**Kick-off memo: binocular polarizing microscope**

Geology and materials laboratories need a bench microscope for thin rock sections, crystals and fibres in transmitted polarized light. Their staff sit at it all day with their hands resting on the stand. We plan 2,000 a year.

**Bench and supply**
- At most 250 mm wide, 350 mm deep (without the mains plug) and 480 mm high; under 9 kg.
- Indoor use, with ordinary laboratory dust.
- 100 or 115 V mains through an IEC 60320 C14 inlet. Brightness is adjustable, and the user can change the light source without tools.

**Optics it must accept**
- Objectives with the 20.32 mm x 36 per inch thread, 160 mm tube length and 45 mm parfocal distance. 40x, 100x and 400x must be at hand without unscrewing anything.
- Eyepieces for 23.2 mm seats.
- Compensators for the standard 20 x 6 mm slot.
- Illumination that fills a 40x objective of aperture 0.65.

**Observation**
- Plane-polarized light, crossed polars and interference figures, changed over without tools. The analyzer turns through at least 90 degrees.
- The stage takes 76 x 26 mm slides and 5 N, turns all the way round and reads to 0.2 degree. A grain on the cross-hair stays in view as it turns, with every objective.
- Eye spacing 55 to 70 mm, with 3 dioptres of correction either way for each eye.

**Focus**
- At least 24 mm of travel. Fine focus moves no more than 0.25 mm a turn and reads to 3 micrometres.
- The loaded stage doesn't sink.
- After a change of slide, the user gets back to focus without searching.
- Racking up too far must not press on a standard slide with more than 5 N.

**Design reasoning**

**What decides the design**

Three demands pull hardest: micrometre focus from a hand knob, one common axis for a turning stage and several objectives, and room for polarizing parts between objective and eyes. At 400x the field is 20 / 40 = 0.5 mm across, so a stage axis 0.13 mm off already carries a grain out of view in half a turn.

**1. The stage moves and the head stays still**

Moving the head would put prisms and eyepieces on the focus drive, and shift the user's eyes. I move stage and condenser on a bought 15 mm ball rail with a 58.8 mm carriage. A 5 N load at the stage's front edge acts 173 mm from the carriage, whose steel body is 43.4 mm long: it adds 5 x 173 / 43.4 = 20 N at the body's ends, against a 6.37 kN rating. A plain dovetail would be simpler but sticks and slips at steps of 2 micrometres. The condenser, set only now and then, does run on a dovetail.

**2. Fine focus inside a coarse knob**

- The rack pinion has 19 teeth of module 0.5, so a turn moves the stage 29.8 mm. With 18 teeth its roots would cut into the 7.96 mm shaft.
- At 0.25 mm a turn, fine feed needs about 120:1. Two stages would need 175-tooth wheels, 70 mm across at module 0.4, in a 60 mm knob. Four meshes of 16 to 56 teeth give 150:1, reach 26 mm from the axis and fit the knob's 27 mm inner radius. One fine turn is 0.199 mm, and 100 divisions make 2 micrometres each.
- Turning a coarse knob carries the whole train round. A brass link tube joins both coarse knobs. From the inside out run the 3 mm fine shaft, link tube, pinion shaft and brass sleeve.
- A 40 N wave washer presses an acetal washer on the gear carrier: 40 N x 0.2 x 20 mm = 160 N mm, or 34 N at the rack. I estimate the moving parts and load at 20 to 25 N. A threaded ring adjusts the drag.

**3. Returning to focus, and sparing the slide**

A ring clamped on the sleeve stops a pin in the coarse hub, while fine focus still works both ways. The 27.4 mm travel takes 330.5 degrees of coarse turn; pin and rib leave 331, so this stop allows no more travel with this pinion. It is a friction clamp and will slip if forced, at an estimated 0.6 to 0.8 N m.

The stage rises 1 mm past focus. The 40x nose stands 0.6 mm above the specimen and gives way by up to 2.5 mm. Its spring is compressed 7 mm at 0.28 N/mm, so it presses with about 2 N.

**4. One axis for stage and objectives**

Centring the stage alone suits one objective. So the stage's bearing ring is centred by two screws against a spring plunger, and each objective has three screws in its mount, with 0.3 mm each way. The third stage screw holds a pin in a radial slot, so that the ring can be centred but doesn't turn with the stage. The stage runs on a 61810 ball bearing, whose 50 mm bore passes the light.

The turret has four ports for 4x, 10x, 10x and 40x, and runs on two preloaded 696 bearings. A ball plunger holds each port with at least 4 N x 38.3 mm = 153 N mm.

**5. Room for the polarizing parts**

The objectives form their image 150 mm above the shoulder, but the folded path to the eyepieces is about 240 mm. A lens of f -125 in the nose makes the beam parallel, and one of f 125 under the head forms the image again. Between them a 43.5 mm high tube holds:
- the compensator slot
- an analyzer that turns 180 degrees and pulls out 20 mm on its own rod
- a Bertrand lens in a thumbwheel, for interference figures.

The compensator slot stands at 20 degrees to the cross axis; the tube turns on its round dovetail to set it to the polars.

**6. The head**

One prism tilts the beam to 30 degrees above level. A 22 mm crossed cube and two side prisms divide it. A longer prism set would lose less light but finds no room here. The eyepieces slide apart on V ways. This lengthens the path by up to 11 mm, so the dioptre rings have 16 mm of travel. That leaves 2.5 mm either way at any spacing, or 2.5 x 1000 / 25² = 4 dioptres with eyepieces of about f 25.

**7. Light and heat**

An LED would run cooler, but its uneven spectrum falsifies interference colours. I take a 6 V, 20 W halogen bulb, in a lamp house that pulls off the rear on two guide pins. The bulb draws 20 / 6 = 3.3 A. With about 7.5 V behind the rectifier, the regulating transistor sheds 1.5 x 3.3 = 5 W at full brightness and more when dimmed, so it is screwed to the finned tray.

**Making 2,000 a year**

- **Base, arm, tray, head shell, stage bracket, stop ring, front plate:** die cast in A380, because they are hollow and ribbed; milled from solid, most of the metal would become chips. They need draft, even walls (mostly 3 mm in the base, 4 to 5 in the arm) and about 0.5 mm of stock on most milled seats. The eye slides are die cast in zinc.
- **Stage, its ring, tube parts, condenser and eyepiece barrels:** turned in 6061 and anodised, except the scale ring and Bertrand wheel, which are left plain. Seats that share an axis are cut in one chucking where possible.
- **Turret, objective barrels, sleeve, wheels, racks:** brass, turned, hobbed or milled. Step pinions are steel; the pinion shaft is stainless.
- **Focus block, condenser guide and slide:** sawn from 6061 bar and milled.
- **Thumbscrews and analyzer rod:** turned in free-cutting steel and chrome plated.
- **Focus knobs, dimmer knob and hand rests:** moulded in ABS. The condenser knob is turned in aluminium. Lamp house and cover are PPS-GF40 for the heat.
- **Sheet and plate parts:** laser cut, then bent or milled where needed.
- **Bought:** rail, bearings, glass, irises, plungers, spring washers, transformer, inlet, switch, slider, bulb and standard screws.

**Order of assembly**

1. Bond the hand rests and screw the arm to the base. Fit lamp collar, field iris, switch, slider and board.
2. Fit the rail, then the sleeve with its shafts, the stop ring, gears and knobs.
3. Add focus block and rack; close the rear cover.
4. Wire and earth the tray, screw it under the base and plug in the lamp house.
5. Mount condenser, stage bracket and stage.
6. Mount the nosepiece and screw in the objectives.
7. Clamp on the tube and then the head; insert the eyepieces.
8. Centre stage and objectives. Turn the eyepiece tubes until both images agree, and cement them. Set the polars to extinction.

**Check against the brief**

| Target | Verdict |
|---|---|
| 250 x 350 x 480 mm | Met: 213 from dimmer knob to fine knob, 307 deep, 424 high with the dioptres out |
| Under 9 kg | Estimated at 7 to 8 kg; to be weighed |
| Hands on the stand | ABS rests on both sides of the base; their warmth in all-day use to be tested |
| Mains and inlet | Met: 100/115 V selector, C14 |
| Brightness | 60 mm slider; full lamp voltage and temperatures to be tested |
| Tool-free lamp change | Met: the lamp house pulls off, the bulb plugs in |
| Objective, eyepiece and compensator fits | Met; the slot is 20.1 x 6.1 mm |
| 40x, 100x, 400x at hand | Met: 4x, 10x and 40x in the turret, eyepieces of about 250 / 25 = 10x |
| Illumination aperture 0.65 | Missed: about 0.5, as the condenser has no swing-out top lens. Before release it must get one that brings it to at least 0.65; the lens powers and the room to swing it below the stage have to be worked out |
| Polarized modes without tools | Met by analyzer rod and Bertrand wheel; interference figures fill only 0.5 / 0.65 = 77% of the 40x pupil's diameter until the condenser is changed |
| Analyzer 90 degrees | Met: 180 |
| Stage turn and reading | Met: all round, vernier to 0.1 degree; 76 x 26 mm slides, 80 mm across corners, fit its 122 mm face |
| Grain stays in view | Adjustable for the four objectives in centring mounts; others screw in but have no centring of their own, so the user must centre the stage anew on each by its two thumbscrews, which shift it 0.7 mm each way against the mounts' 0.3; run-out to be tested |
| Eye spacing | Met: 53 to 75 mm |
| 3 dioptres | Met for the image by calculation with our eyepieces: 4 at every spacing. The cross-hair can't be focused separately and blurs for such eyes; its eyepiece must get an eye lens that focuses on the reticle. Usual eyepieces focus 10 mm below the seat, ours 14.6: at 70 mm spacing they keep only 0.4 mm, or 0.6 dioptre, one way, so the sleeves need about 1.5 mm more inward travel |
| Focus travel | Met: 27.4 mm |
| Fine feed and reading | Met: 0.199 mm a turn, 2 micrometres |
| Stage doesn't sink | 34 N against 20 to 25 N, estimated; to be tested |
| Return to focus | The ring stops the coarse knob at the set height, unless forced: 0.6 N m / 0.03 m = 20 N at the rim, estimated; slip to be tested |
| 5 N on the slide | About 2 N by calculation; to be tested |
| Dust | Not sealed, and the column is open in front around the focus block; rail and rack to be tested in dust |

I accept some inconveniences. The eye slides aren't linked, and the full range of spacing takes 5.5 turns of each dioptre ring. The polarizer is clamped at extinction and has no click or scale.

design.py (build123d, millimetres) builds the pieces and their assembly, and ends with product, the parts list, where each made piece names the folder of its shop programs. Its other words: bodies: what moves as one, the first standing still; joins: how the copies of a body hold; joints: a tree, each at 0 in the pose drawn; stops: copies that meet at the end of a range; couples: gears, screws, belts and cables; followers: pushed along until they touch; springs: their two ends; cables: drawn only; order: each copy with the way it comes from, and how far; show: about six seconds of the product at work; pushed: stays until it is moved on; carries: the load of its use; yearly: how many are made in a year; spec: the ratings, loads, sizes and flows of such a product. Part 1 of 5:

FILE: design.py
"""Binocular polarizing microscope. The user sits at +y; the lamp house and the mains inlet face -y."""
from functools import cache
from math import acos, cos, degrees, pi, radians, sin, tan

from build123d import *


# Light path
AXIS_Y, BEAM_Z = 155, 37.5  # the upright optical axis, and the lamp's level beam
STAGE_Z, PARFOCAL, GLASS_SLIDE = 210, 45, 1
LIGHT_D, NOSE_BORE = 18, 16  # clear bores above the objectives
# The objectives form their image 150 above the shoulder (160 mm tube). A lens of f -125 in the nose tube makes that beam parallel,
# and one of f 125 in the head flange brings it to the eyepieces' focal plane at the same size

# Base and tray
BASE_W, BASE_REAR, BASE_FRONT, BASE_WALL, BASE_DRAFT = 192, -0.9, 210, 3, 1
RIM_Z, SHOULDER_Z, DECK_Z, PLINTH_Z, PLINTH_WALL = 22, 53, 64, 72, 4
REST_X, REST_Y, REST_T, REST_SINK, REST_LIP_Z = 51, (7, 202), 1.8, 1, 48.5
STOCK = 0.5  # left on cast faces for milling
TRAY_W, TRAY_Y, TRAY_Z, TRAY_PLATE, FLOOR_Z, TRAY_WALL, BOSS_Z = 183, (2.5, 206), 24, 5, 4, 3, 12
WELL_X, FIN_X, FIN_PITCH, FINS, FIN_Z = (-37.5, 90), -78.3, 7, 6, 5
FIN_ROWS = [(TRAY_Y[0], 52), (74, 150)]
PANEL_X, PANEL_Z, PANEL_GAP, INLET_X, INLET_Z, INLET_SCREWS, INLET_CUT = (37, 89.5), 49, 0.4, 63.5, 19.5, 40, (27.5, 20)  # IEC 60320 C14
POSTS, POST_Z = [(x, y) for x in (-60, 60) for y in (63, 176)], 45
FEET = [(x, y) for x in (FIN_X + FIN_PITCH, 76) for y in (33, 195)]

# Electrical parts
TRANSFORMER, TRANSFORMER_FEET, TRANSFORMER_TAB = (53, 112.5), 76, (29, 38)
BRIDGE, TRANSISTOR, FUSE, RECEPTACLE = (-60.8, 95), (-60.8, 120), (40, 27), (0, 44)
EARTH, BOND, BASE_EARTH, BASE_EARTH_Z, TAG_T, TOOTHED_T = (50, 44), (38, 52), (44, 46), 50, 0.75, 0.5
SELECTOR, SELECTOR_SCREWS, SELECTOR_TRAVEL, SELECTOR_HOLE = (58, 162), 28, 4, 14
SWITCH_X, SWITCH_Z, SWITCH_HOLE = 74, 39, 20
DIMMER_Y, DIMMER_Z, DIMMER_TRAVEL, DIMMER_SCREWS, DIMMER_SET = 155, 36, 60, 80, 45
BOARD_L, BOARD_W, BOARD_T, BOARD_Y, BOARD_Z, WIRE_HOLE = 96, 28, 1.6, 192, 49, 1.6
BOARD_SCREWS = [(x, y) for x in (-44, 44) for y in (-10, 7)]  # the front pair leaves the tap's chuck room beside the base's wall
BOARD_LEDS = [(6 * k, 10) for k in range(-2, 3)]
BOARD_PADS = {name: (8 * k - 36, -10.5) for k, name in enumerate(["dim", "wiper", "bright", "base", "minus", "emitter", "collector", "lamp low", "lamp high", "plus"])}

# Lamp
LAMP_D, LAMP_L, LAMP_Y, LAMP_NECK, LAMP_DROP, LAMP_WALL, LAMP_RIM = 50.5, 14, -6, 30, 33.5, 2.5, 1.5
VENTS, VENT_L, VENT_W, VENT_PITCH = 5, 28, 2, 3.7
COLLAR_D, COLLAR_L, COLLAR_BORE, COLLAR_SLOT, COLLAR_ROOF, COLLECTOR_Z = 48, 46, 32, 24, -12, 41
GUIDE_PIN_X, GUIDE_PIN_OUT, BULB_Y, SHELF_Z, SOCKET_SCREW_X = 20, 32, 14, 15, 8
COLLAR_SCREW_Y = (11, 26)
MIRROR_FOOT, MIRROR_SHEET, MIRROR_W, MIRROR_BEND_Y = 16, 1.5, 30, 134
IRIS_THREAD, IRIS_PITCH, IRIS_L, IRIS_SPIGOT, IRIS_SWING = 32, 1, 16, 40, 90

# Arm
ARM_W, ARM_DEPTH, ARM_WALL, ARM_DRAFT, ARM_REAR_Z, ARM_TOP_Z, ARM_KNEE_Y = 73, 74, 4, 0.5, 270, 297, 122
COVER_W, COVER_Z, COVER_T, COVER_SCREW_INSET, COVER_NOTCH, COVER_SINK = 65.6, (75.5, 267.8), 3, 3.2, 6.6, 1.8
ARM_SCREWS, ARM_FRONT_SCREWS, ARM_BOSS_Z = [(-22, 10), (22, 10)], [(-32.5, 66), (32.5, 66)], 59
DOVETAIL_D, DOVETAIL_H, DOVETAIL_CONE, SOCKET_DEPTH, CONE_H, CONE = 44, 8, 7, 8.5, 5.5, 20  # ring dovetails
LUG_ANGLE, SOCKET_SHIFT = 130, 1.6  # a dovetail goes in beside its clamp screw, and is pushed under two fixed lugs
TUBE_SCREW_ANGLE, CLAMP_DROP, NOSE_SCREW_Z = 215, 3.7, 280

# Focus drive; lengths along the knobs' axis run from the middle of the column
FOCUS_Y, FOCUS_Z, FOCUS_UP, FOCUS_DOWN = 50, 111, 1, 26.4
COARSE_D, COARSE_AT, COARSE_L, COARSE_RIBS, KNOB_WALL, INDEX_ANGLE = 60, 51, 23, 48, 2, 195
FINE_D, FINE_AT, FINE_L, SKIRT_D, SKIRT_L, FINE_RIBS, DIAL_TICKS = 26, 74.7, 27, 51, 7.5, 36, 100
TENSION_D, TENSION_AT, TENSION_SEAT, TENSION_END = 54, 36.8, 46, 48.5
STOP_D, STOP_AT, STOP_L, STOP_LOBE, STOP_RIB_ANGLE, STOP_PIN_R = 57, 37, 13, (25, 10, 90), -10, 20
SLEEVE_D, SLEEVE_THREAD, SLEEVE_JOURNAL, SLEEVE_HEAD, SLEEVE_END = 15, 16, 20, 52.7, 50.5
SHAFT_D, SHAFT_BORE, FINE_SHAFT_D, FINE_FLAT_AT, FINE_SHAFT_END, WHEEL_SEAT = 8, 5.5, 3, 84, 94, 7.5
LINK_D, LINK_BORE, LINK_FLATS, LINK_END, LINK_BAR = 5.2, 3.2, 4.4, 66, (9, 50, 1.5)  # the tube that joins the coarse knobs
HUB_D, HUB_FACE, GEAR_FLOOR, KNOB_SCREW_R, KEY_W, KEY_R = 54.5, 58.9, 54.7, 21.5, 4, 8.4
GEAR_M, SMALL_TEETH, LARGE_TEETH, BACKLASH = 0.4, 16, 56, 0.1  # four meshes give 150 : 1
RACK_M, PINION_TEETH, PINION_W, RACK_L, RACK_TEETH, RACK_SIDE, RACK_SCREWS, RACK_BACKLASH = 0.5, 19, 11, 40, 25, 10, 24, 0.12
RAIL_W, RAIL_Y, RAIL_Z, RAIL_L, RAIL_PITCH, CARRIAGE_Z, CARRIAGE_L, CARRIAGE_SCREWS = 15, 43, 170.5, 95, 40, 182, 58.8, 25
BLOCK_W, BLOCK_T, BLOCK_Z = 52, 17, (102, 215)
LAY_R = GEAR_M * (SMALL_TEETH + LARGE_TEETH) / 2
PINION_R = RACK_M * PINION_TEETH / 2
RACK_PITCH = pi * RACK_M
RACK_Z = FOCUS_Z + 8 * RACK_PITCH
RACK_BACK = RACK_SIDE - RACK_M  # from the pitch line
BLOCK_Y = RAIL_Y + 16
BRACKET_Y = BLOCK_Y + BLOCK_T

# Stage; heights run from its top face
STAGE_D, STAGE_BAND_D, STAGE_BAND_Z, STAGE_SKIRT_D, STAGE_LOCK_Z, TICK_DEPTH = 136, 122, -0.5, 128, -5.3, 0.2
STAGE_RING_D, STAGE_RING_Z, STAGE_SPIGOT_D, STAGE_CONE_Z, STAGE_SCREW_Z = 142, (-11, -2.7), 104, -19.5, -17
BEARING_ID, BEARING_OD, BEARING_W, BEARING_Z = 50, 65, 7, -15  # 61810, on seats m5 and N7
DRUM_D, DRUM_H, DRUM_BORE, CHEEK_X, CHEEK_Y = 134, 13, 108, 45, 113
CENTRING_ANGLES = (35, 145)
STAGE_KEY_D, STAGE_KEY_L, STAGE_KEY_SHANK, STAGE_KEY_R = 3, 5.5, 18.5, 48.42  # the pin of the screw that keeps the ring from turning
VERNIER_W, VERNIER_R, VERNIER_SCREW_Y, VERNIER_SCREW_Z = 18, 75, 6, -8.5
CLIPS, CLIP_T, CLIP_W, CLIP_L, CLIP_BEND, CLIP_CORNER = [(-22, -42), (22, -42)], 0.3, 7, 42, 2, 2.5
BRACKET_SCREW_X, BRACKET_SCREW_Z, FLANGE_Z = 17, 206, (180, 214)

# Condenser
FORK_W, FORK_Y, FORK_Z, FORK_T, FORK_D, FORK_BORE, FORK_SCREW_X = 94, 109.5, 166, 8, 66, 43, 8
GUIDE_W, GUIDE_T, GUIDE_Z, GUIDE_SCREW_X, GUIDE_SCREW_Z = 48, 32, (106, 173), 18.5, (120, 162)
LIFT_Y, LIFT_Z, LIFT_TEETH, LIFT_TRAVEL, LIFT_SHAFT = 91.5, 136.5, 16, 15, 6
SLIDE_NECK, SLIDE_DEPTH, SLIDE_FRONT, SLIDE_W, SLIDE_ANGLE, SLIDE_PLAY = 19, 6, 13, 26, 60, 0.05
CONDENSER_CONE_D, CONDENSER_FLANGE, CONDENSER_D, CONDENSER_KEY_R, CELL_D, CELL_L = 40, 6, 56, 26.2, 48, 10
LIFT_R = RACK_M * LIFT_TEETH / 2
LIFT_RACK_Z = LIFT_Z + 6 * RACK_PITCH
GUIDE_FRONT = BRACKET_Y + GUIDE_T

# Nosepiece
TILT, PORT_R, PORTS, TURRET_D, TURRET_BORE, TURRET_TOP, NOSE_TOP = 18, 26, 4, 88, 83, 13, 17
RMS_D, RMS_PITCH, RMS_L = 20.32, 25.4 / 36, 4.5  # RMS objective thread
DETENT_R, DETENT_Z, NOSE_TUBE_D, NOSE_TUBE_Z, PORT_SEAT_D = 38.3, 7.8, 24, (262.5, 287), 27
DIMPLE_D, DETENT_GAP, BALL_OUT, BALL_STROKE = 2.1, 0.15, 0.68, 0.8  # click stops: a ball of 2.5 in a 90 degree seat
PIVOT_D, PIVOT_OD, PIVOT_W, PIVOT_RINGS, PIVOT_SHIM, PIVOT_L = 6, 15, 5, 8.9, 0.5, 16  # two 696 ball bearings back to back
MOUNT_D, MOUNT_L, MOUNT_FLOOR, MOUNT_BORE, MOUNT_SCREW_Z, BARREL_CONE_D, CENTRING_PLAY = 26, 9, -2, 10, -6.5, 20, 0.3
OBJECTIVES = {"4x": (30, 12.1, 11.5, 10), "10x": (38.5, 10.1, 36.5, 8), "40x": (39, 13.5, 36, 10.7)}  # length, bore, depth of its floor, hole
LENS_GROUPS = {"4x": (12, 9), "10x": (10, 14), "40x": (8, 16)}  # diameter and length
SPRUNG_NOSE_L, SPRUNG_NOSE_LIP, SPRUNG_NOSE_TRAVEL = 44.4, 0.6, 2.5
SPRING_WIRE, SPRING_D, SPRING_COILS, SPRING_L, SPRING_FREE = 0.8, 13, 7, 20, 27  # 2 N on the 40x objective's nose
SHOULDER_OF_OBJECTIVE = STAGE_Z + GLASS_SLIDE + PARFOCAL
NOSE_SEAT_Z = SHOULDER_OF_OBJECTIVE + NOSE_TOP / cos(radians(TILT))

# Intermediate tube
TUBE_D, FOOT_H, SCALE_D, SCALE_H, BODY_H, TOP_RING_D, TOP_RING_H = 71, 9, 72, 9.5, 24, 73, 10.5
NECK_D, ANALYZER_D, ANALYZER_H, ANALYZER_BORE, ANALYZER_ROOM, ANALYZER_SCREW_Z, ANALYZER_RANGE = 62, 22, 7.7, 15, 30, 5.3, [-107, 73]
ROD_D, ROD_SHANK_D, ROD_TIP, ROD_THREAD, ROD_END, ROD_KNOB, ROD_GRIPS, ROD_DETENT_R = 3.5, 4.2, 7.7, 4.5, 58, (7, 9.5), 3, 33.5  # lengths from the optical axis
SCALE_TICKS, SCALE_STEP, SCALE_FROM = 101, 2, -115
STRIP_ANGLES, STRIP_T, STRIP_H, STRIP_Z, STRIP_SCREW_Z = (-60, -6), 0.8, 5.8, 3.1, 2.4
WHEEL_D, WHEEL_H, WHEEL_OFFSET, WHEEL_ANGLE, WHEEL_FLUTES, FLUTE_L = 52, 9.5, 14, -35, 90, 4.5
SLIDER_W, SLIDER_T, SLIDER_ENDS, SLIDER_ANGLE, SLIDER_TRAVEL, SLIDER_PIN, SLIDER_LEAD = 20, 6, (-32, 60), 20, 20, 30.5, 1.5  # DIN 58879 slot, 20 x 6
HEAD_SCREW_ANGLE = -55
ANALYZER_TRAVEL = (NECK_D - ANALYZER_D) / 2
SLIDER_Z = FOOT_H - SLIDER_T - 0.1

# Head; the shell's sizes run from the optical axis and its own underside
FLANGE_D, FLANGE_H, PRISM_Z, PRISM_RISE, PRISM_L, PRISM_W, INCLINE = 67, 3.5, 9, 14, 67.5, 24, 30
PRISM_SEAT_D, PRISM_CHEEK, PRISM_LEDGE, PRISM_RELIEF = 44, 3, 2, 0.5
HEAD_REAR, HEAD_REAR_W, HEAD_REAR_H, HEAD_W, HEAD_WIDE_Y, HEAD_TOP, HEAD_WALL, HEAD_FLOOR = -36, 76, 10, 134, 21, (41, 56), 3, 5
PLATE_W, PLATE_H, PLATE_T, PLATE_WALL, PLATE_SCREW_X, PLATE_SCREW_Z = 135.5, 64.6, 8, 3, 9, 2.5
EYE_X, EYE_TRAVEL, EYE_SLIDE_W, EYE_SLIDE_T, EYE_SLIDE_IN = 26.5, 11, 54, 6.8, 25.5
GROOVE_Y, GROOVE_DEPTH, SLIDE_RIB_X, SLIDE_LIFT = 24, 1.5, (-23, 25), 0.2  # 90 degree V ways
EYE_TUBE_END, EYE_NECK_D, EYE_BORE, EYE_SEAT, EYE_SEAT_Z = 30, 28, 21, 23.2, 53  # 23.2 mm eyepiece standard
DIOPTRE_D, DIOPTRE_THREAD, DIOPTRE_PITCH, DIOPTRE_TRAVEL, DIOPTRE_LIP, DIOPTRE_END_PLAY = 36, 33, 2, [-13.5, 2.5], 2, 0.2
EYE_SLEEVE_D, EYE_SLEEVE_L, EYE_SLEEVE_HEAD, KEY_PIN_D, SLEEVE_PIN_Z, EYEPIECE_PIN_Z = 25.5, 34.5, 8.5, 2, 27, -1.6
EYEPIECE_D, EYEPIECE_L, EYEPIECE_BARREL, SIDE_PRISM, SIDE_PRISM_SEAT = 32, 22, 20, 22, 1.5
HEAD_Z = ARM_TOP_Z + FOOT_H + BODY_H + TOP_RING_H + FLANGE_H
PRISM_TIP = -PRISM_RISE / tan(radians(INCLINE))

PITCH = {2: 0.4, 2.5: 0.45, 3: 0.5, 4: 0.7, 5: 0.8}
UP, DOWN, RIGHT, LEFT, FRONT, BACK = (0, 0, 1), (0, 0, -1), (1, 0, 0), (-1, 0, 0), (0, 1, 0), (0, -1, 0)
CUT, KEEP = Mode.SUBTRACT, Mode.INTERSECT
ON = (Align.CENTER, Align.CENTER, Align.MIN)


def slope(angle):
    return tan(radians(angle))


def polar(r, angle, z=0):
    return (r * cos(radians(angle)), r * sin(radians(angle)), z)


def facing(at, way, x=None):
    return Plane(origin=at, x_dir=x, z_dir=way).location


def section(*points):
    """Half section of a round piece, from (diameter, z) corners."""
    return Face(Wire.make_polygon([(d / 2, 0, z) for d, z in points]))


def outline(plane, *points):
    return Face(Wire.make_polygon([plane.from_local_coords(p) for p in points]))


def rod(d, z0, z1, draft=0, at=(0, 0)):
    """A round of diameter d at z0, which narrows toward z1 by the draft."""
    end = d - 2 * abs(z1 - z0) * slope(draft)
    return Pos(*at) * Solid.revolve(section((0, z0), (d, z0), (end, z1), (0, z1)), 360, Axis.Z)


def block(xs, ys, z0, z1, draft=0, r=0):
    """A block with corners of radius r, which narrows toward z1 by the draft."""
    with BuildPart() as part:
        with BuildSketch(Plane.XY.offset(z0)):
            with Locations((sum(xs) / 2, sum(ys) / 2)):
                size = abs(xs[1] - xs[0]), abs(ys[1] - ys[0])
                RectangleRounded(*size, r) if r else Rectangle(*size)
        extrude(amount=z1 - z0, taper=draft)
    return part.part


def span(size, middle=0):
    return (middle - size / 2, middle + size / 2)


def drilled(at, along, d, depth):
    return dict(at=at, along=along, d=d, depth=depth)


def reamed(at, along, d, depth):
    return dict(at=at, along=along, d=round(d - 0.2, 1) if d < 13 else round(d) - 0.25, depth=depth, ream=d)


def tapped(at, along, m, length):
    return dict(at=at, along=along, d=m - PITCH[m], depth=length + 2 * PITCH[m], tap=m, tap_depth=length)


def sunk(at, along, m, depth):
    return dict(at=at, along=along, d=round(1.12 * m, 1), depth=depth, countersink=2.24 * m)


def dimple(at, along):
    return dict(drilled(at, along, 1, 1), countersink=DIMPLE_D)


def inward(r, angle, z):
    """Mouth and direction of a hole that runs toward the z axis."""
    return polar(r, angle, z), polar(-1, angle)


def drill(holes):
    for h in holes:
        d, depth, size = h["d"], h["depth"], h.get("tap") or h.get("ream") or h["d"]
        full, mouth = h.get("tap_depth", depth - 0.5), h.get("countersink", size)
        corners = [(0, 1), (mouth, 1), (mouth, 0), (size, (size - mouth) / 2), (size, -full), (d, -full), (d, -depth), (0, -depth - 0.3 * d)]
        add(mouth_of(h) * Solid.revolve(section(*dict.fromkeys(corners)), 360, Axis.Z).clean(), mode=CUT)


def mouth_of(hole, depth=0):
    along = Vector(hole["along"]).normalized()
    return facing(Vector(hole["at"]) + along * depth, -along)


def cone(d, z, way=1, high=CONE_H):
    """Corners of a dovetail cone that is widest, d, at z."""
    return [(d, z), (d - 2 * high * slope(CONE), z + way * high)]


def cone_r(d, off):
    return d / 2 - off * slope(CONE)


def lug_angles(clamp):
    return span(2 * LUG_ANGLE, clamp)


def socket(clamp):
    """Outline of a dovetail's socket, drawn out toward its clamp screw."""
    with BuildSketch() as room:
        SlotCenterPoint(polar(SOCKET_SHIFT / 2, clamp)[:2], (0, 0), DOVETAIL_D + 0.1)
    return room.sketch


def teeth(module, count, turn=0):
    """Involute spur outline, 20 degrees, with a tooth on +x."""
    r = module * count / 2
    base, root, tip = r * cos(radians(20)), r - 1.25 * module, r + module
    involute = lambda q: tan(acos(base / q)) - acos(base / q)
    half = lambda q: degrees((pi * module - BACKLASH) / (4 * r) + involute(r) - involute(max(q, base)))
    edges = []
    for a in (turn + 360 * k / count for k in range(count)):
        for side in (-1, 1):
            edges.append(Edge.make_three_point_arc(*(polar(q, a + side * half(q)) for q in (root, r, tip))))
        edges.append(Edge.make_line(polar(tip, a - half(tip)), polar(tip, a + half(tip))))
        edges.append(Edge.make_line(polar(root, a + half(root)), polar(root, a + 360 / count - half(root))))
    return Face(Wire(edges))


def tick(r0, r1, z, angle):
    """An engraved V line along a radius."""
    vee = outline(Plane.YZ.offset(r0), (0, z - TICK_DEPTH), (2 * TICK_DEPTH, z + TICK_DEPTH), (-2 * TICK_DEPTH, z + TICK_DEPTH))
    return Rot(Z=angle) * Solid.extrude(vee, (r1 - r0, 0, 0))


# ---------------------------------------------------------------- base, tray and arm

def side_x(z):
    return BASE_W / 2 - (z - RIM_Z) * slope(BASE_DRAFT)


def shoulders(inset, ys):
    """The base's section, drawn in by inset, between two y."""
    x, edge = side_x(0) - inset, side_x(SHOULDER_Z) - inset
    with BuildPart() as form:
        with BuildSketch(Plane.XZ.offset(-ys[0])):
            half = [(x, 0), (edge, SHOULDER_Z - 0.85 * inset), (ARM_W / 2, DECK_Z - inset)]
            Polygon(*half, *[(-a, b) for a, b in half[::-1]], align=None)
            fillet(vertices().group_by(Axis.Y)[1], max(4.5 - inset, 1.5))
        extrude(amount=ys[0] - ys[1])
    return form.part


def rest_patch(gap):
    return block((REST_X - gap, BASE_W), (REST_Y[0] - gap, REST_Y[1] + gap), REST_LIP_Z - gap, PLINTH_Z, r=4)


def panel_notch():
    """Room for the tray's inlet panel; its sides lean as the panel's do."""
    with BuildPart() as notch:
        with BuildSketch(Plane.XZ.offset(-5)):
            high = PANEL_Z + PANEL_GAP
            with Locations((sum(PANEL_X) / 2, high / 2)):
                Trapezoid(PANEL_X[1] - PANEL_X[0] + 2 * (PANEL_GAP + high * slope(BASE_DRAFT)), high, 90 - BASE_DRAFT)
            fillet(vertices().group_by(Axis.Y)[-1], 2)
        extrude(amount=9)
    return notch.part


SWITCH_SEAT = facing((SWITCH_X, BASE_FRONT - (SWITCH_Z - RIM_Z) * slope(BASE_DRAFT), SWITCH_Z), (0, 1, slope(BASE_DRAFT)), LEFT)
DIMMER_SEAT = facing((-side_x(DIMMER_Z), DIMMER_Y, DIMMER_Z), (-1, 0, slope(BASE_DRAFT)), FRONT)
IRIS_CORE = rod(IRIS_THREAD - 2, DECK_Z, DECK_Z - 6, 3, (0, AXIS_Y))
BOARD_POSTS = [(x, BOARD_Y + y) for x, y in BOARD_SCREWS]
DIMMER_HOLES = [sunk((-side_x(DIMMER_Z), y, DIMMER_Z), (1, 0, -slope(BASE_DRAFT)), 3, 4) for y in span(DIMMER_SCREWS, DIMMER_Y)]
ARM_BOLT_HOLES = [drilled((x, y, PLINTH_Z - PLINTH_WALL), UP, 5.5, 5) for x, y in ARM_SCREWS]
ARM_FRONT_HOLES = [drilled((x, y, ARM_BOSS_Z), UP, 4.5, 14) for x, y in ARM_FRONT_SCREWS]

BASE_HOLES = [*DIMMER_HOLES, *ARM_BOLT_HOLES, *ARM_FRONT_HOLES, tapped((*BASE_EARTH, BASE_EARTH_Z), UP, 4, 9),
              *[tapped((0, y, BEAM_Z + COLLAR_D / 2), UP, 3, 12) for y in COLLAR_SCREW_Y],
              *[tapped((x, y, POST_Z), UP, 4, 8) for x, y in POSTS],
              *[tapped((x, y, BOARD_Z + BOARD_T), UP, 3, 7) for x, y in BOARD_POSTS],
              *[drilled((x, BOARD_Y + y, DECK_Z), DOWN, 3, 4) for x, y in BOARD_LEDS],
              drilled(tuple(SWITCH_SEAT.position), (0, -1, -slope(BASE_DRAFT)), SWITCH_HOLE, 4)]


def base_casting():
    ys, wall, roof = (BASE_REAR, BASE_FRONT), BASE_WALL, DECK_Z - BASE_WALL
    with BuildPart() as base:
        add(block(span(BASE_W + 1), ys, RIM_Z, PLINTH_Z, BASE_DRAFT))
        add(shoulders(0, ys), mode=KEEP)
        lean = (PLINTH_Z - RIM_Z) * slope(BASE_DRAFT)
        add(block(span(ARM_W + 2 * lean), (BASE_REAR, ARM_DEPTH + lean), RIM_Z, PLINTH_Z + STOCK, BASE_DRAFT))
        ends = [e for e in base.edges() if e.center().Z > RIM_Z + 1 and abs(e.center().X) > ARM_W / 2 + 2 and e.bounding_box().size.Y < 1]
        fillet(ends, 1.5)
        recess = rest_patch(0.4) - shoulders(REST_SINK, ys)
        add([recess, mirror(recess, Plane.YZ, mode=Mode.PRIVATE)], mode=CUT)
        add(shoulders(wall, ys) & block(span(BASE_W), (BASE_REAR + wall, BASE_FRONT - 2.2), RIM_Z, PLINTH_Z, 1.4), mode=CUT)
        add(block(span(ARM_W - 2 * wall), (BASE_REAR + wall + 1.2, ARM_DEPTH - wall), roof - 1, PLINTH_Z - PLINTH_WALL, 3, 2), mode=CUT)
        add(panel_notch(), mode=CUT)
        add([rod(8.6, 57.5, POST_Z, 2, at) for at in POSTS])
        add([rod(7, roof + 1, BOARD_Z + BOARD_T, 2, at) for at in BOARD_POSTS])
        add([rod(7.5, PLINTH_Z - 1, BEAM_Z + COLLAR_D / 2, 2, (0, y)) for y in COLLAR_SCREW_Y])
        add([block(span(7.8, x), (y - 3.9, ARM_DEPTH - 2), PLINTH_Z - 3, ARM_BOSS_Z, 1, 2) for x, y in ARM_FRONT_SCREWS])
        add(rod(8.8, roof, BASE_EARTH_Z, 2, BASE_EARTH))
        add(rod(IRIS_THREAD + 8, roof + 1, DECK_Z - 6, 3, (0, AXIS_Y)))
        add(IRIS_CORE, mode=CUT)
    return base.part


def make_base():
    with BuildPart() as base:
        add(base_casting())
        add(block(span(BASE_W), (-5, 100), PLINTH_Z, PLINTH_Z + 2), mode=CUT)
        add(facing((0, 0, BEAM_Z), FRONT) * rod(COLLAR_D + 0.2, -2, 4.5), mode=CUT)
        add(rod(IRIS_THREAD, DECK_Z - 8, DECK_Z + 1, at=(0, AXIS_Y)), mode=CUT)  # M32 x 1 for the field iris
        with BuildSketch(Plane.YZ.offset(-BASE_W / 2)):  # slot for the dimmer's lever
            with Locations((DIMMER_Y, DIMMER_Z)):
                SlotCenterToCenter(DIMMER_TRAVEL + 4, 2.5)
        extrude(amount=BASE_WALL + 1, mode=CUT)
        drill(BASE_HOLES)
    return base.part


def make_hand_rest():
    with BuildPart() as rest:
        add(shoulders(REST_SINK - REST_T, span(BASE_FRONT)))
        add(shoulders(REST_SINK, span(BASE_FRONT)), mode=CUT)
        add(Pos(0, -sum(REST_Y) / 2) * rest_patch(0), mode=KEEP)
    return rest.part


TRANSFORMER_SCREWS = [(TRANSFORMER[0], y) for y in span(TRANSFORMER_FEET, TRANSFORMER[1])]
SELECTOR_BOSSES = [(x, SELECTOR[1]) for x in span(SELECTOR_SCREWS, SELECTOR[0])]
MIRROR_HOLES = [(x, -MIRROR_FOOT + 6) for x in (-9, 9)]
MIRROR_BOSSES = [(x, MIRROR_BEND_Y + y) for x, y in MIRROR_HOLES]
TRAY_BOSSES = [*TRANSFORMER_SCREWS, *SELECTOR_BOSSES, *MIRROR_BOSSES, FUSE, RECEPTACLE]
LAMP_GAP = block(span(COLLAR_D - 5), (-2, 8), TRAY_Z, BOSS_Z - 0.5, 3) + block(span(COLLAR_SLOT), (-2, 8), BOSS_Z, 8.5, 3)
POST_HOLES = [drilled((x, y, POST_Z - TRAY_WALL), UP, 4.5, 4) for x, y in POSTS]
TRAY_HOLES = [*POST_HOLES, drilled((*SELECTOR, FLOOR_Z), UP, SELECTOR_HOLE, 4), *[tapped((*at, BOSS_Z), DOWN, 4, 9.5) for at in (EARTH, BOND)],
              *[tapped((x, y, BOSS_Z), DOWN, 3, 9.5) for x, y in TRAY_BOSSES + FEET],
              *[tapped((x, y, TRAY_Z), DOWN, 3, 6) for x, y in (BRIDGE, TRANSISTOR)],
              *[tapped((x, 0, INLET_Z), FRONT, 3, 7) for x in span(INLET_SCREWS, INLET_X)]]


def tray_casting():
    under, floor = TRAY_Z - TRAY_PLATE, FLOOR_Z + TRAY_WALL
    wells = [(WELL_X, (TRAY_Y[0], TRAY_Y[1] - 1.5)), *[(span(2 * FIN_PITCH + 3.4, x), span(20, y)) for x, y in FEET[:2]]]
    with BuildPart() as tray:
        add(block(span(TRAY_W), TRAY_Y, TRAY_Z, under, 2, 3))
        add([block(xs, ys, TRAY_Z, FLOOR_Z, 2, 3) for xs, ys in wells])
        for y0, y1 in FIN_ROWS:
            add([block(span(2.8, FIN_X + k * FIN_PITCH), (y0 + 0.3, y1), under, FIN_Z, 3) for k in range(FINS)])
            add(block(span(7, -87), (y0 + 0.3, y1), under, FIN_Z, 8, 2.5))
        add([block((xs[0] + 2.5, xs[1] - 2.5), (ys[0] + 2.5, ys[1] - 2.5), TRAY_Z, floor, 2.5, 2) for xs, ys in wells], mode=CUT)
        add([block(PANEL_X, (-0.6, 4.8), TRAY_Z, z, 1, 1) for z in (FLOOR_Z, PANEL_Z)])
        add(LAMP_GAP, mode=CUT)
        add([rod(7.5, floor, BOSS_Z, 3, at) for at in TRAY_BOSSES + FEET] + [rod(9, floor, BOSS_Z, 3, at) for at in (EARTH, BOND)])
        for x, y in POSTS:
            z = TRAY_Z if x < 0 else floor
            add(rod(13 + 2 * (POST_Z - z) * slope(2), z, POST_Z, 2, (x, y)))
            add(rod(8.5 + 2 * (POST_Z - TRAY_WALL) * slope(2), 0, POST_Z - TRAY_WALL, 2, (x, y)), mode=CUT)
    return tray.part


def make_tray():
    with BuildPart() as tray:
        add(tray_casting())
        add(block((0, BASE_W), (-2, 0), 0, PLINTH_Z), mode=CUT)
        add(Rot(X=90) * block(span(INLET_CUT[0], INLET_X), span(INLET_CUT[1], INLET_Z), 1, -7, r=2), mode=CUT)
        drill(TRAY_HOLES)
    return tray.part


def make_rating_plate():
    with BuildPart() as plate:
        add(block(span(44), span(16), 0, 0.5, r=1.5))
    return plate.part


def arm_underside(y):
    return NOSE_SEAT_Z + 1 + (y - AXIS_Y) * slope(TILT)


def arm_plan(width, draft):
    with BuildPart() as form:
        with BuildSketch(Plane.XY.offset(PLINTH_Z - STOCK)):
            with Locations((0, AXIS_Y / 2 - 20)):
                SlotCenterToCenter(AXIS_Y + 40, width, rotation=90)
        extrude(amount=ARM_TOP_Z - PLINTH_Z + 5, taper=draft)
    return form.part


def arm_side(*points):
    return Solid.extrude(outline(Plane.YZ.offset(-ARM_W), *points), (2 * ARM_W, 0, 0))


ARM_THROAT = [(ARM_DEPTH, PLINTH_Z - STOCK), (ARM_DEPTH + 2, arm_underside(ARM_DEPTH + 2)), (200, arm_underside(200))]
COVER_H, COVER_MID = COVER_Z[1] - COVER_Z[0], sum(COVER_Z) / 2
COVER_SCREWS = [(x, z) for x in span(COVER_W - 2 * COVER_SCREW_INSET) for z in span(COVER_H - 2 * COVER_SCREW_INSET)]
RAIL_SCREW_Z = [RAIL_Z + k * RAIL_PITCH for k in (-1, 0, 1)]
RAIL_SEAT = (span(34), (FOCUS_Z + 8, RAIL_Z + RAIL_L / 2 + 9))
STOP_HOLES = [reamed((11.5, RAIL_Y, z), BACK, 4.97, 7) for z in (CARRIAGE_Z - CARRIAGE_L / 2 - FOCUS_DOWN - 2.5, CARRIAGE_Z + CARRIAGE_L / 2 + FOCUS_UP + 2.5)]
RAIL_PIN_HOLES = [reamed((-RAIL_W / 2 - 1.5, RAIL_Y, z), BACK, 2.97, 7) for z in span(2 * RAIL_PITCH, RAIL_Z)]  # the rail is set against two pins
ARM_SIDE, ARM_FLOOR, SLEEVE_SCREW_X = 5, 15, 33.6
SOCKET_RIBS = {TUBE_SCREW_ANGLE: 37.5, **dict.fromkeys(lug_angles(TUBE_SCREW_ANGLE), 33)}  # angle and reach
SOCKET_HOLES = [tapped(tuple(Vector(0, AXIS_Y) + polar(r, a, ARM_TOP_Z - CLAMP_DROP)), polar(-1, a), m, r - 20) for a, r, m in zip(SOCKET_RIBS, (44, 37, 37), (4, 3, 3))]
ARM_HOLES = [reamed((-ARM_W / 2, FOCUS_Y, FOCUS_Z), RIGHT, SLEEVE_D, ARM_W + 2), *STOP_HOLES, *RAIL_PIN_HOLES, *SOCKET_HOLES,
             *[tapped((x, y, PLINTH_Z), UP, m, 9) for m, places in ((5, ARM_SCREWS), (4, ARM_FRONT_SCREWS)) for x, y in places],
             *[tapped((x, COVER_T, COVER_MID + z), FRONT, 2.5, 6) for x, z in COVER_SCREWS],
             *[tapped((0, RAIL_Y, z), BACK, 3, 6) for z in RAIL_SCREW_Z],
             *[tapped((x, ARM_DEPTH + 0.5, FOCUS_Z), BACK, 3, 19) for x in span(2 * SLEEVE_SCREW_X)],
             *[tapped((s * (ARM_W / 2 - 1.5), AXIS_Y, NOSE_SCREW_Z), (-s, 0, 0), 4, 25) for s in (1, -1)]]


def arm_room():
    # The rooms behind and before the web that carries the rail, cored from the foot
    roof = lambda y: (y, ARM_REAR_Z - ARM_WALL + (ARM_TOP_Z - ARM_REAR_Z) * y / ARM_KNEE_Y)
    behind = [(ARM_FLOOR, 60), roof(ARM_FLOOR + 2), roof(RAIL_Y - 5.8), (RAIL_Y - 3.8, 60)]
    before = [(RAIL_Y - 1.4, 60), (RAIL_Y - 0.8, FOCUS_Z + 10), (RAIL_Y + 0.3, FOCUS_Z + 10), roof(RAIL_Y + 1.8), roof(ARM_KNEE_Y), (200, ARM_TOP_Z - ARM_WALL), (200, 60)]
    with BuildPart() as room:
        add([arm_side(*behind), arm_side(*before)])
        add([block((s * 26.3, s * ARM_W), (ARM_FLOOR - 5.3, 20), 60, COVER_Z[1] - 0.5, 0.3) for s in (-1, 1)])
        add(arm_plan(ARM_W - 2 * ARM_SIDE, 0.6), mode=KEEP)
        add([block(span(7.8, x), span(7, y), PLINTH_Z - 2, ARM_TOP_Z, -0.5) for x, y in ARM_FRONT_SCREWS], mode=CUT)
    return room.part


def arm_pocket():
    """The cover's seat and the opening behind it."""
    deep = ARM_FLOOR + 2.5
    with BuildPart() as pocket:
        add(block(span(COVER_W - 5), (3.5 - COVER_H / 2, COVER_H / 2 - 1), COVER_T, deep, 1.5, 2))
        add([block(span(12, 1.09 * x), span(12, z + 2.7 * z / abs(z)), COVER_T, deep, -1.5, 3) for x, z in COVER_SCREWS], mode=CUT)
        add(block(span(COVER_W + 0.6), span(COVER_H + 0.6), -1, COVER_T, 1, 1.5))
    return facing((0, 0, COVER_MID), FRONT, LEFT) * pocket.part


def arm_casting():
    top, axis = ARM_TOP_Z, (0, AXIS_Y)
    with BuildPart() as arm:
        add(arm_plan(ARM_W, ARM_DRAFT))
        add(arm_side((0, PLINTH_Z - STOCK), *ARM_THROAT[:2], (195, arm_underside(195)), (195, top), (ARM_KNEE_Y, top), (0, ARM_REAR_Z)), mode=KEEP)
        upper = [f for f in arm.faces() if f.normal_at().Z > 0.9 or f.normal_at().Y < -0.99]
        fillet([e for f in upper for e in f.edges() if e.center().Z > PLINTH_Z and abs(e.center().Y - ARM_KNEE_Y) > 0.1], 1.4)
        add(arm_room(), mode=CUT)
        with BuildPart(mode=Mode.PRIVATE) as nose:  # bosses and ribs
            add([Pos(polar(SOCKET_SHIFT / 2, TUBE_SCREW_ANGLE)) * rod(DOVETAIL_D + 8, top - 2, top - SOCKET_DEPTH - 3.5, 3, axis), rod(NOSE_TUBE_D + 10, top - 8, 260, 2, axis)])
            add([block((s * 10, s * 33), span(7.6, AXIS_Y), top - 2, NOSE_SCREW_Z - 3.8, 2) for s in (1, -1)])
            add([Pos(*axis) * Rot(Z=a) * block((20, reach), span(8), top - 2, top - 7.5, 3) for a, reach in SOCKET_RIBS.items()])
            split(bisect_by=Plane(NOSEPIECE).offset(NOSE_TOP - STOCK))
        add([nose.part, rod(TUBE_D - 6, top, top + STOCK, 3, axis)])
        add([rod(DOVETAIL_D - 0.8, top + STOCK, top - SOCKET_DEPTH + STOCK, 3, axis), rod(NOSE_TUBE_D - 0.6, top - 5, 260, 1.5, axis)], mode=CUT)
        add(arm_pocket(), mode=CUT)
    return arm.part


def make_arm():
    with BuildPart() as arm:
        add(arm_casting())
        split(bisect_by=Plane.XY.offset(PLINTH_Z))
        add([rod(TUBE_D, ARM_TOP_Z, ARM_TOP_Z + 1, at=(0, AXIS_Y)), rod(NOSE_TUBE_D + 0.05, 260, ARM_TOP_Z, at=(0, AXIS_Y))], mode=CUT)
        extrude(Pos(0, AXIS_Y, ARM_TOP_Z) * socket(TUBE_SCREW_ANGLE), SOCKET_DEPTH, dir=DOWN, mode=CUT)
        add(NOSEPIECE * rod(TURRET_D, 0, NOSE_TOP), mode=CUT)
        add(Rot(X=90) * block(*RAIL_SEAT, -RAIL_Y, -RAIL_Y - 4, r=8), mode=CUT)
        drill(ARM_HOLES)
    return arm.part


def make_rear_cover():
    with BuildPart() as cover:
        add(block(span(COVER_W), span(COVER_H), 0, COVER_T, r=1.5))
        for x, y in COVER_SCREWS:
            xs, ys = span(2 * COVER_NOTCH, x + x / abs(x) * COVER_SCREW_INSET), span(2 * COVER_NOTCH, y + y / abs(y) * COVER_SCREW_INSET)
            add(block(xs, ys, COVER_T - COVER_SINK, COVER_T, r=2.5), mode=CUT)
        with Locations(*COVER_SCREWS):
            Hole(1.4)
    return cover.part


# ---------------------------------------------------------------- lamp and illumination

def keyhole(inset, z0, z1, draft):
    with BuildPart() as form:
        with BuildSketch(Plane.XY.offset(z0)):
            Circle(LAMP_D / 2 - inset)
            Rectangle(LAMP_NECK - 2 * inset, LAMP_DROP - inset, align=(Align.CENTER, Align.MAX))
            fillet(vertices().filter_by(lambda v: v.Y < -10), 0.8)
        extrude(amount=z1 - z0, taper=draft)
    return form.part


SHELF = SHELF_Z - BEAM_Z
THUMB_NOTCH = Pos(0, LAMP_D / 2 + 6.3, LAMP_L) * Rot(X=8) * rod(14, 2, -9)
LAMP_HOUSE_HOLES = [*[reamed((x, 0, 0), UP, 4.03, 11) for x in span(2 * GUIDE_PIN_X)],
                    *[drilled((x, SHELF, LAMP_Y - BULB_Y), BACK, 1.75, 7) for x in span(2 * SOCKET_SCREW_X)]]


def lamp_house_moulding():
    with BuildPart() as house:
        add(keyhole(0, LAMP_L, 0, 1))
        add([keyhole(LAMP_RIM, LAMP_L, LAMP_L - 2, 1), keyhole(LAMP_WALL, LAMP_L - 2, 2, 1)], mode=CUT)
        add([rod(7.6, 2, 8, 1, (x, 0)) for x in span(2 * GUIDE_PIN_X)])
        add([rod(COLLAR_BORE - 1, 2, -1, 1), *[rod(3.6, 8, 0, 1, (x, 0)) for x in span(2 * GUIDE_PIN_X)]], mode=CUT)
        add(block(span(23), (SHELF - 3, SHELF), 0, LAMP_Y - BULB_Y - 8, 0.5))  # shelf for the socket
        add([block(span(4.4, x), (SHELF - 5.5, SHELF - 2), 0, LAMP_Y - BULB_Y - 4, 0.5) for x in span(2 * SOCKET_SCREW_X)])
        add(THUMB_NOTCH, mode=CUT)
    return house.part


def make_lamp_house():
    with BuildPart() as house:
        add(lamp_house_moulding())
        drill(LAMP_HOUSE_HOLES)
    return house.part


def make_lamp_cover():
    with BuildPart() as cover:
        add(keyhole(LAMP_RIM + 0.1, 2, 0, 1))
        add([block(span(VENT_L), span(VENT_W, 1 + VENT_PITCH * (k - VENTS // 2)), 2, -1, 1) for k in range(VENTS)], mode=CUT)
        add(block(span(22), (4 - LAMP_DROP, -17), 2, 1.7, 3, 1), mode=CUT)
    return cover.part


COLLAR_SCREW_HOLES = [sunk((0, COLLAR_BORE / 2, y - LAMP_Y), FRONT, 3, 9) for y in COLLAR_SCREW_Y]
COLLAR_HOLES = [*COLLAR_SCREW_HOLES, *[dict(drilled((x, 0, 0), UP, 4.2, GUIDE_PIN_OUT + 2), countersink=6.2) for x in span(2 * GUIDE_PIN_X)]]


def make_lamp_collar():
    with BuildPart() as collar:
        revolve(section((COLLAR_BORE, 0), (COLLAR_D - 0.6, 0), (COLLAR_D, 0.3), (COLLAR_D, COLLAR_L), (20.1, COLLAR_L), (20.1, COLLECTOR_Z),
                        (18, COLLECTOR_Z), (18, COLLECTOR_Z - 2), (COLLAR_BORE, COLLECTOR_Z - 2)))
        add(block(span(COLLAR_SLOT), (-COLLAR_D, COLLAR_ROOF), 0, COLLAR_L), mode=CUT)
        drill(COLLAR_HOLES)
    return collar.part


MIRROR_LEG = 52


def make_mirror_bracket():
    # The origin is where the upper faces of foot and leg meet
    with BuildPart() as bracket:
        with BuildSketch(Plane.YZ):
            t, leg, step = MIRROR_SHEET, MIRROR_LEG * cos(pi / 4), MIRROR_SHEET * cos(pi / 4)
            Polygon((-MIRROR_FOOT, 0), (-MIRROR_FOOT, -t), (t * slope(22.5), -t), (leg + step, leg - step), (leg, leg), (0, 0), align=None)
            fillet(vertices().sort_by_distance((0, 0))[0], t)
            fillet(vertices().sort_by_distance((t * slope(22.5), -t))[0], 2 * t)
        extrude(amount=MIRROR_W / 2, both=True)
        with Locations(*MIRROR_HOLES):
            Hole(1.7)
    return bracket.part


CELL_SCREW = tapped(*inward(CELL_D / 2, 90, 3), 3, 5)


def make_filter_cell():
    # Carries the polarizer under the condenser, and the window lens over the field iris
    with BuildPart() as cell:
        revolve(section((IRIS_SPIGOT + 0.1, 0), (CELL_D - 1, 0), (CELL_D, 0.5), (CELL_D, CELL_L - 0.5), (CELL_D - 1, CELL_L), (25.1, CELL_L),
                        (25.1, 7.5), (23, 7.5), (23, 6.1), (IRIS_SPIGOT + 0.1, 6.1)))
        drill([CELL_SCREW])
    return cell.part


def make_dimmer_knob():
    with BuildPart() as knob:
        add(block(span(9), span(6), 0, 12, 2, 1.5))
        add(block(span(4.4), span(1.6), 0, 10, 0.6), mode=CUT)
    return knob.part


def make_circuit_board():
    # Lamp regulator and voltage display
    with BuildPart() as board:
        add(block(span(BOARD_L), span(BOARD_W), 0, BOARD_T, r=1))
        with Locations(*BOARD_SCREWS):
            Hole(1.6)
        with Locations(*BOARD_PADS.values()):
            Hole(WIRE_HOLE / 2)
    return board.part


# ---------------------------------------------------------------- focus drive

WINDOW_W, WINDOW_X, JOURNAL_AT, BUSH_D, BUSH_L, KEY_Z = 14, 3, 14, 12, 12, (44.5, 49.5)
WHEEL_W, WHEEL_HUB, GEAR_GAP = 4, 3.9, 0.1

WHEEL_SHOULDER = GEAR_FLOOR + GEAR_GAP - WHEEL_HUB


def make_focus_sleeve():
    # +z points to the knob with the gears, +x to the rack
    seat = TENSION_SEAT - 0.5
    with BuildPart() as sleeve:
        revolve(section((BUSH_D, -SLEEVE_END), (SLEEVE_D - 0.6, -SLEEVE_END), (SLEEVE_D - 0.02, 0.3 - SLEEVE_END), (SLEEVE_D - 0.02, 36.3), (SLEEVE_THREAD, 36.8),
                        (SLEEVE_THREAD, seat - 2), (14.5, seat - 2), (14.5, seat), (SLEEVE_JOURNAL - 0.04, seat), (SLEEVE_JOURNAL - 0.04, SLEEVE_HEAD),
                        (23, SLEEVE_HEAD), (23, GEAR_FLOOR), (12, GEAR_FLOOR), (12, WHEEL_SHOULDER - GEAR_GAP), (SHAFT_D, WHEEL_SHOULDER - GEAR_GAP),
                        (SHAFT_D, JOURNAL_AT), (11.5, JOURNAL_AT), (11.5, BUSH_L - SLEEVE_END), (BUSH_D, BUSH_L - SLEEVE_END)))
        add(block((WINDOW_X, 20), span(30), -WINDOW_W / 2, WINDOW_W / 2), mode=CUT)
        add(block((KEY_R - 0.1, 20), span(KEY_W + 0.1), *KEY_Z), mode=CUT)
        add(Pos(KEY_R - 0.1, 0, KEY_Z[1]) * Rot(Y=90) * rod(KEY_W + 0.1, 0, 5), mode=CUT)
    return sleeve.part


HUB_SCREW_AT, SHAFT_ENDS = 62.5, (0.3 - HUB_FACE, HUB_FACE - GEAR_GAP)


def make_pinion_shaft():  # the output wheel's seat is knurled
    d, seat, (z0, z1) = SHAFT_D - 0.04, WHEEL_SEAT + 0.03, SHAFT_ENDS
    with BuildPart() as shaft:
        revolve(section((SHAFT_BORE, z0 + 0.5), (SHAFT_BORE + 0.6, z0), (d - 0.6, z0), (d, z0 + 0.3), (d, WHEEL_SHOULDER), (seat, WHEEL_SHOULDER), (seat, z1 - 0.3),
                        (WHEEL_SEAT - 0.4, z1), (SHAFT_BORE + 0.6, z1), (SHAFT_BORE, z1 - 0.5)))
        extrude(Pos(Z=-PINION_W / 2) * teeth(RACK_M, PINION_TEETH), PINION_W, dir=UP)
        Cylinder(SHAFT_BORE / 2, PINION_W, mode=CUT)
    return shaft.part


LINK_FLAT_AT, LINK_SCREWS = 0.5 - HUB_FACE, [(0, y) for y in span(2 * KNOB_SCREW_R)]


def make_link_tube():
    # Runs inside the pinion shaft, from the gear carrier to the other coarse knob's hub
    with BuildPart() as tube:
        revolve(section((LINK_BORE, -LINK_END), (LINK_D, -LINK_END), (LINK_D, HUB_FACE + LINK_BAR[2]), (LINK_BORE, HUB_FACE + LINK_BAR[2])))
        add([block((s * LINK_FLATS / 2, s * LINK_D), span(LINK_D), -LINK_END, LINK_FLAT_AT) for s in (-1, 1)], mode=CUT)
    return tube.part


def make_link_bar():  # bridges the output wheel, and is silver-soldered to the link tube
    wide, long, thick = LINK_BAR
    with BuildPart() as bar:
        add(block(span(wide), span(long), 0, thick, r=2))
        Hole(LINK_D / 2 + 0.05)
        with Locations(*LINK_SCREWS):
            Hole(1.6)
    return bar.part


FINE_FLAT = 1


def make_fine_shaft():
    # Both ends have a flat for the knob and M3 for its nut
    end = FINE_SHAFT_END
    with BuildPart() as shaft:
        add(rod(FINE_SHAFT_D, -end, end))
        chamfer(shaft.edges().filter_by(GeomType.CIRCLE), 0.3)
        add([block((FINE_FLAT, 2), span(4), s * FINE_FLAT_AT, s * end) for s in (-1, 1)], mode=CUT)
    return shaft.part


STEP_PINION_W, STEP_WHEEL_W, STEP_SEAT, STEP_BORE, FINE_PINION_W = 5.7, 2, 5, FINE_SHAFT_D + 0.03, 3.6
GEAR_Z = [GEAR_FLOOR + GEAR_GAP + z for z in (0, STEP_PINION_W, STEP_PINION_W + STEP_WHEEL_W + GEAR_GAP)]


def make_step_pinion():
    with BuildPart() as pinion:
        extrude(teeth(GEAR_M, SMALL_TEETH), STEP_PINION_W, dir=UP)
        add(rod(STEP_SEAT - 0.04, STEP_PINION_W, STEP_PINION_W + STEP_WHEEL_W))
        Hole(STEP_BORE / 2)
    return pinion.part


def make_step_wheel():
    with BuildPart() as wheel:
        extrude(teeth(GEAR_M, LARGE_TEETH), STEP_WHEEL_W, dir=UP)
        Hole(STEP_SEAT / 2)
    return wheel.part


def make_output_wheel():
    with BuildPart() as wheel:
        extrude(teeth(GEAR_M, LARGE_TEETH), WHEEL_W, dir=UP)
        add(rod(11, -WHEEL_HUB, 0))
        Hole(WHEEL_SEAT / 2)
    return wheel.part


def make_fine_pinion():
    with BuildPart() as pinion:
        extrude(teeth(GEAR_M, SMALL_TEETH), FINE_PINION_W, dir=UP)
        Hole(STEP_BORE / 2)
    return pinion.part


KNOB_SCREWS = [polar(KNOB_SCREW_R, a)[:2] for a in (60, 180, 300)]
CARRIER_H, COARSE_HUB_H = 10, HUB_FACE - SLEEVE_END - 0.1
HUB_THREADS = [tapped((x, y, 0), DOWN, 3, 6) for x, y in KNOB_SCREWS]
CARRIER_HOLES = [*HUB_THREADS, *[tapped((x, y, 0), DOWN, 3, 6) for x, y in LINK_SCREWS], reamed((LAY_R, 0, GEAR_FLOOR - HUB_FACE), DOWN, 2.97, 7.5)]
STOP_CLEAR = 90 - degrees(acos(5 / STOP_PIN_R))  # from the middle of the stop ring's rib to a pin that touches it
STOP_PIN_ANGLE = STOP_RIB_ANGLE - STOP_CLEAR - degrees(FOCUS_UP / PINION_R)
COARSE_HUB_HOLES = [*HUB_THREADS, tapped(*inward(9, 90, HUB_SCREW_AT - HUB_FACE), 3, 8), reamed(polar(STOP_PIN_R, STOP_PIN_ANGLE, -COARSE_HUB_H), UP, 2.97, 10)]


def make_gear_carrier():
    # The origin lies in the face that the knob is screwed to
    head, floor, h = SLEEVE_HEAD - HUB_FACE, GEAR_FLOOR - HUB_FACE, -CARRIER_H
    with BuildPart() as carrier:
        revolve(section((37, 0), (HUB_D - 1, 0), (HUB_D, -0.5), (HUB_D, h + 0.5), (HUB_D - 1, h), (36, h), (36, h + 0.3),
                        (SLEEVE_JOURNAL, h + 0.3), (SLEEVE_JOURNAL, head), (23.4, head), (23.4, floor), (37, floor)))
        drill(CARRIER_HOLES)
    return carrier.part


HUB_BOSS, HUB_SOCKET = LINK_END - HUB_FACE + 0.5, (LINK_FLATS + 0.03, LINK_D + 0.05)


def make_coarse_hub():
    # Runs free on the pinion shaft, and is driven by the link tube's flats; a set screw on the tube's full wall keeps it on
    h = -COARSE_HUB_H
    with BuildPart() as hub:
        revolve(section((LINK_FLATS, HUB_BOSS), (18, HUB_BOSS), (18, 0), (HUB_D - 1, 0), (HUB_D, -0.5), (HUB_D, h + 0.5), (HUB_D - 1, h), (SHAFT_D, h), (SHAFT_D, 0), (LINK_FLATS, 0)))
        add(block(*map(span, HUB_SOCKET), 0, HUB_BOSS), mode=CUT)
        drill(COARSE_HUB_HOLES)
    return hub.part


KNOB_BEARINGS = [reamed((x, 0, COARSE_L), DOWN, FINE_SHAFT_D + 0.03, 5.5) for x in (0, LAY_R)]


def coarse_knob_moulding():
    roof, foot = COARSE_L - KNOB_WALL, HUB_FACE - COARSE_AT
    with BuildPart() as knob:
        add(rod(COARSE_D, 0, COARSE_L, 1))
        chamfer(knob.edges().sort_by(Axis.Z)[-1], 1.8)
        add([Rot(Z=360 * k / COARSE_RIBS) * Pos(COARSE_D / 2 + 0.35) * Rot(Y=-1) * rod(2, -1, COARSE_L) for k in range(COARSE_RIBS)], mode=CUT)
        add(rod(HUB_D + 0.6, 0, roof, 1), mode=CUT)
        add([rod(7.6, roof, foot, 1, at) for at in KNOB_SCREWS] + [rod(6, roof, roof - 1.6, 1, (LAY_R, 0))])
        add(tick(SKIRT_D / 2 + 0.3, COARSE_D / 2, COARSE_L, INDEX_ANGLE), mode=CUT)
        with Locations(*KNOB_SCREWS):
            add(Solid.revolve(section((0, foot), (3.8, foot), (3.4, COARSE_L - 1.66), (6.72, COARSE_L), (0, COARSE_L)), 360, Axis.Z), mode=CUT)
    return knob.part


def make_coarse_knob():
    with BuildPart() as knob:
        add(coarse_knob_moulding())
        drill(KNOB_BEARINGS)
    return knob.part


FINE_WEB, CAP_D = 15, 21


def make_fine_knob(ticks=0):
    top, flat = FINE_L, FINE_FLAT_AT - FINE_AT
    with BuildPart() as knob:
        revolve(section((3.1, flat), (3.4, 0), (8, 0), (8.4, FINE_WEB - 2), (CAP_D, FINE_WEB - 2), (CAP_D + 0.8, SKIRT_L - 1.5), (SKIRT_D - 5, 0), (SKIRT_D, 0), (SKIRT_D - 0.1, 1),
                        (FINE_D, SKIRT_L), (FINE_D - 1, top - 1), (FINE_D - 2.5, top), (CAP_D, top), (CAP_D, top - 3), (CAP_D - 0.3, FINE_WEB), (3.1, FINE_WEB)))
        add(block((FINE_FLAT + 0.03, 2), span(3.2), flat, FINE_WEB))
        add([Rot(Z=360 * k / FINE_RIBS) * Pos(FINE_D / 2 - 0.3, 0, SKIRT_L - 1) * Rot(Y=-1.5) * rod(1.5, 0, top - SKIRT_L - 0.2) for k in range(FINE_RIBS)])
        skirt = Pos(SKIRT_D / 2, 0, 1) * Rot(Y=degrees(acos((SKIRT_D - FINE_D) / 2 / Vector((SKIRT_D - FINE_D) / 2, SKIRT_L - 1).length)))
        if ticks:
            add([Rot(Z=360 * k / ticks) * skirt * tick(-3.5 if k % 5 else -5.5, 0.5, 0, 0) for k in range(ticks)], mode=CUT)
    return knob.part


def make_fine_dial():
    return make_fine_knob(DIAL_TICKS)
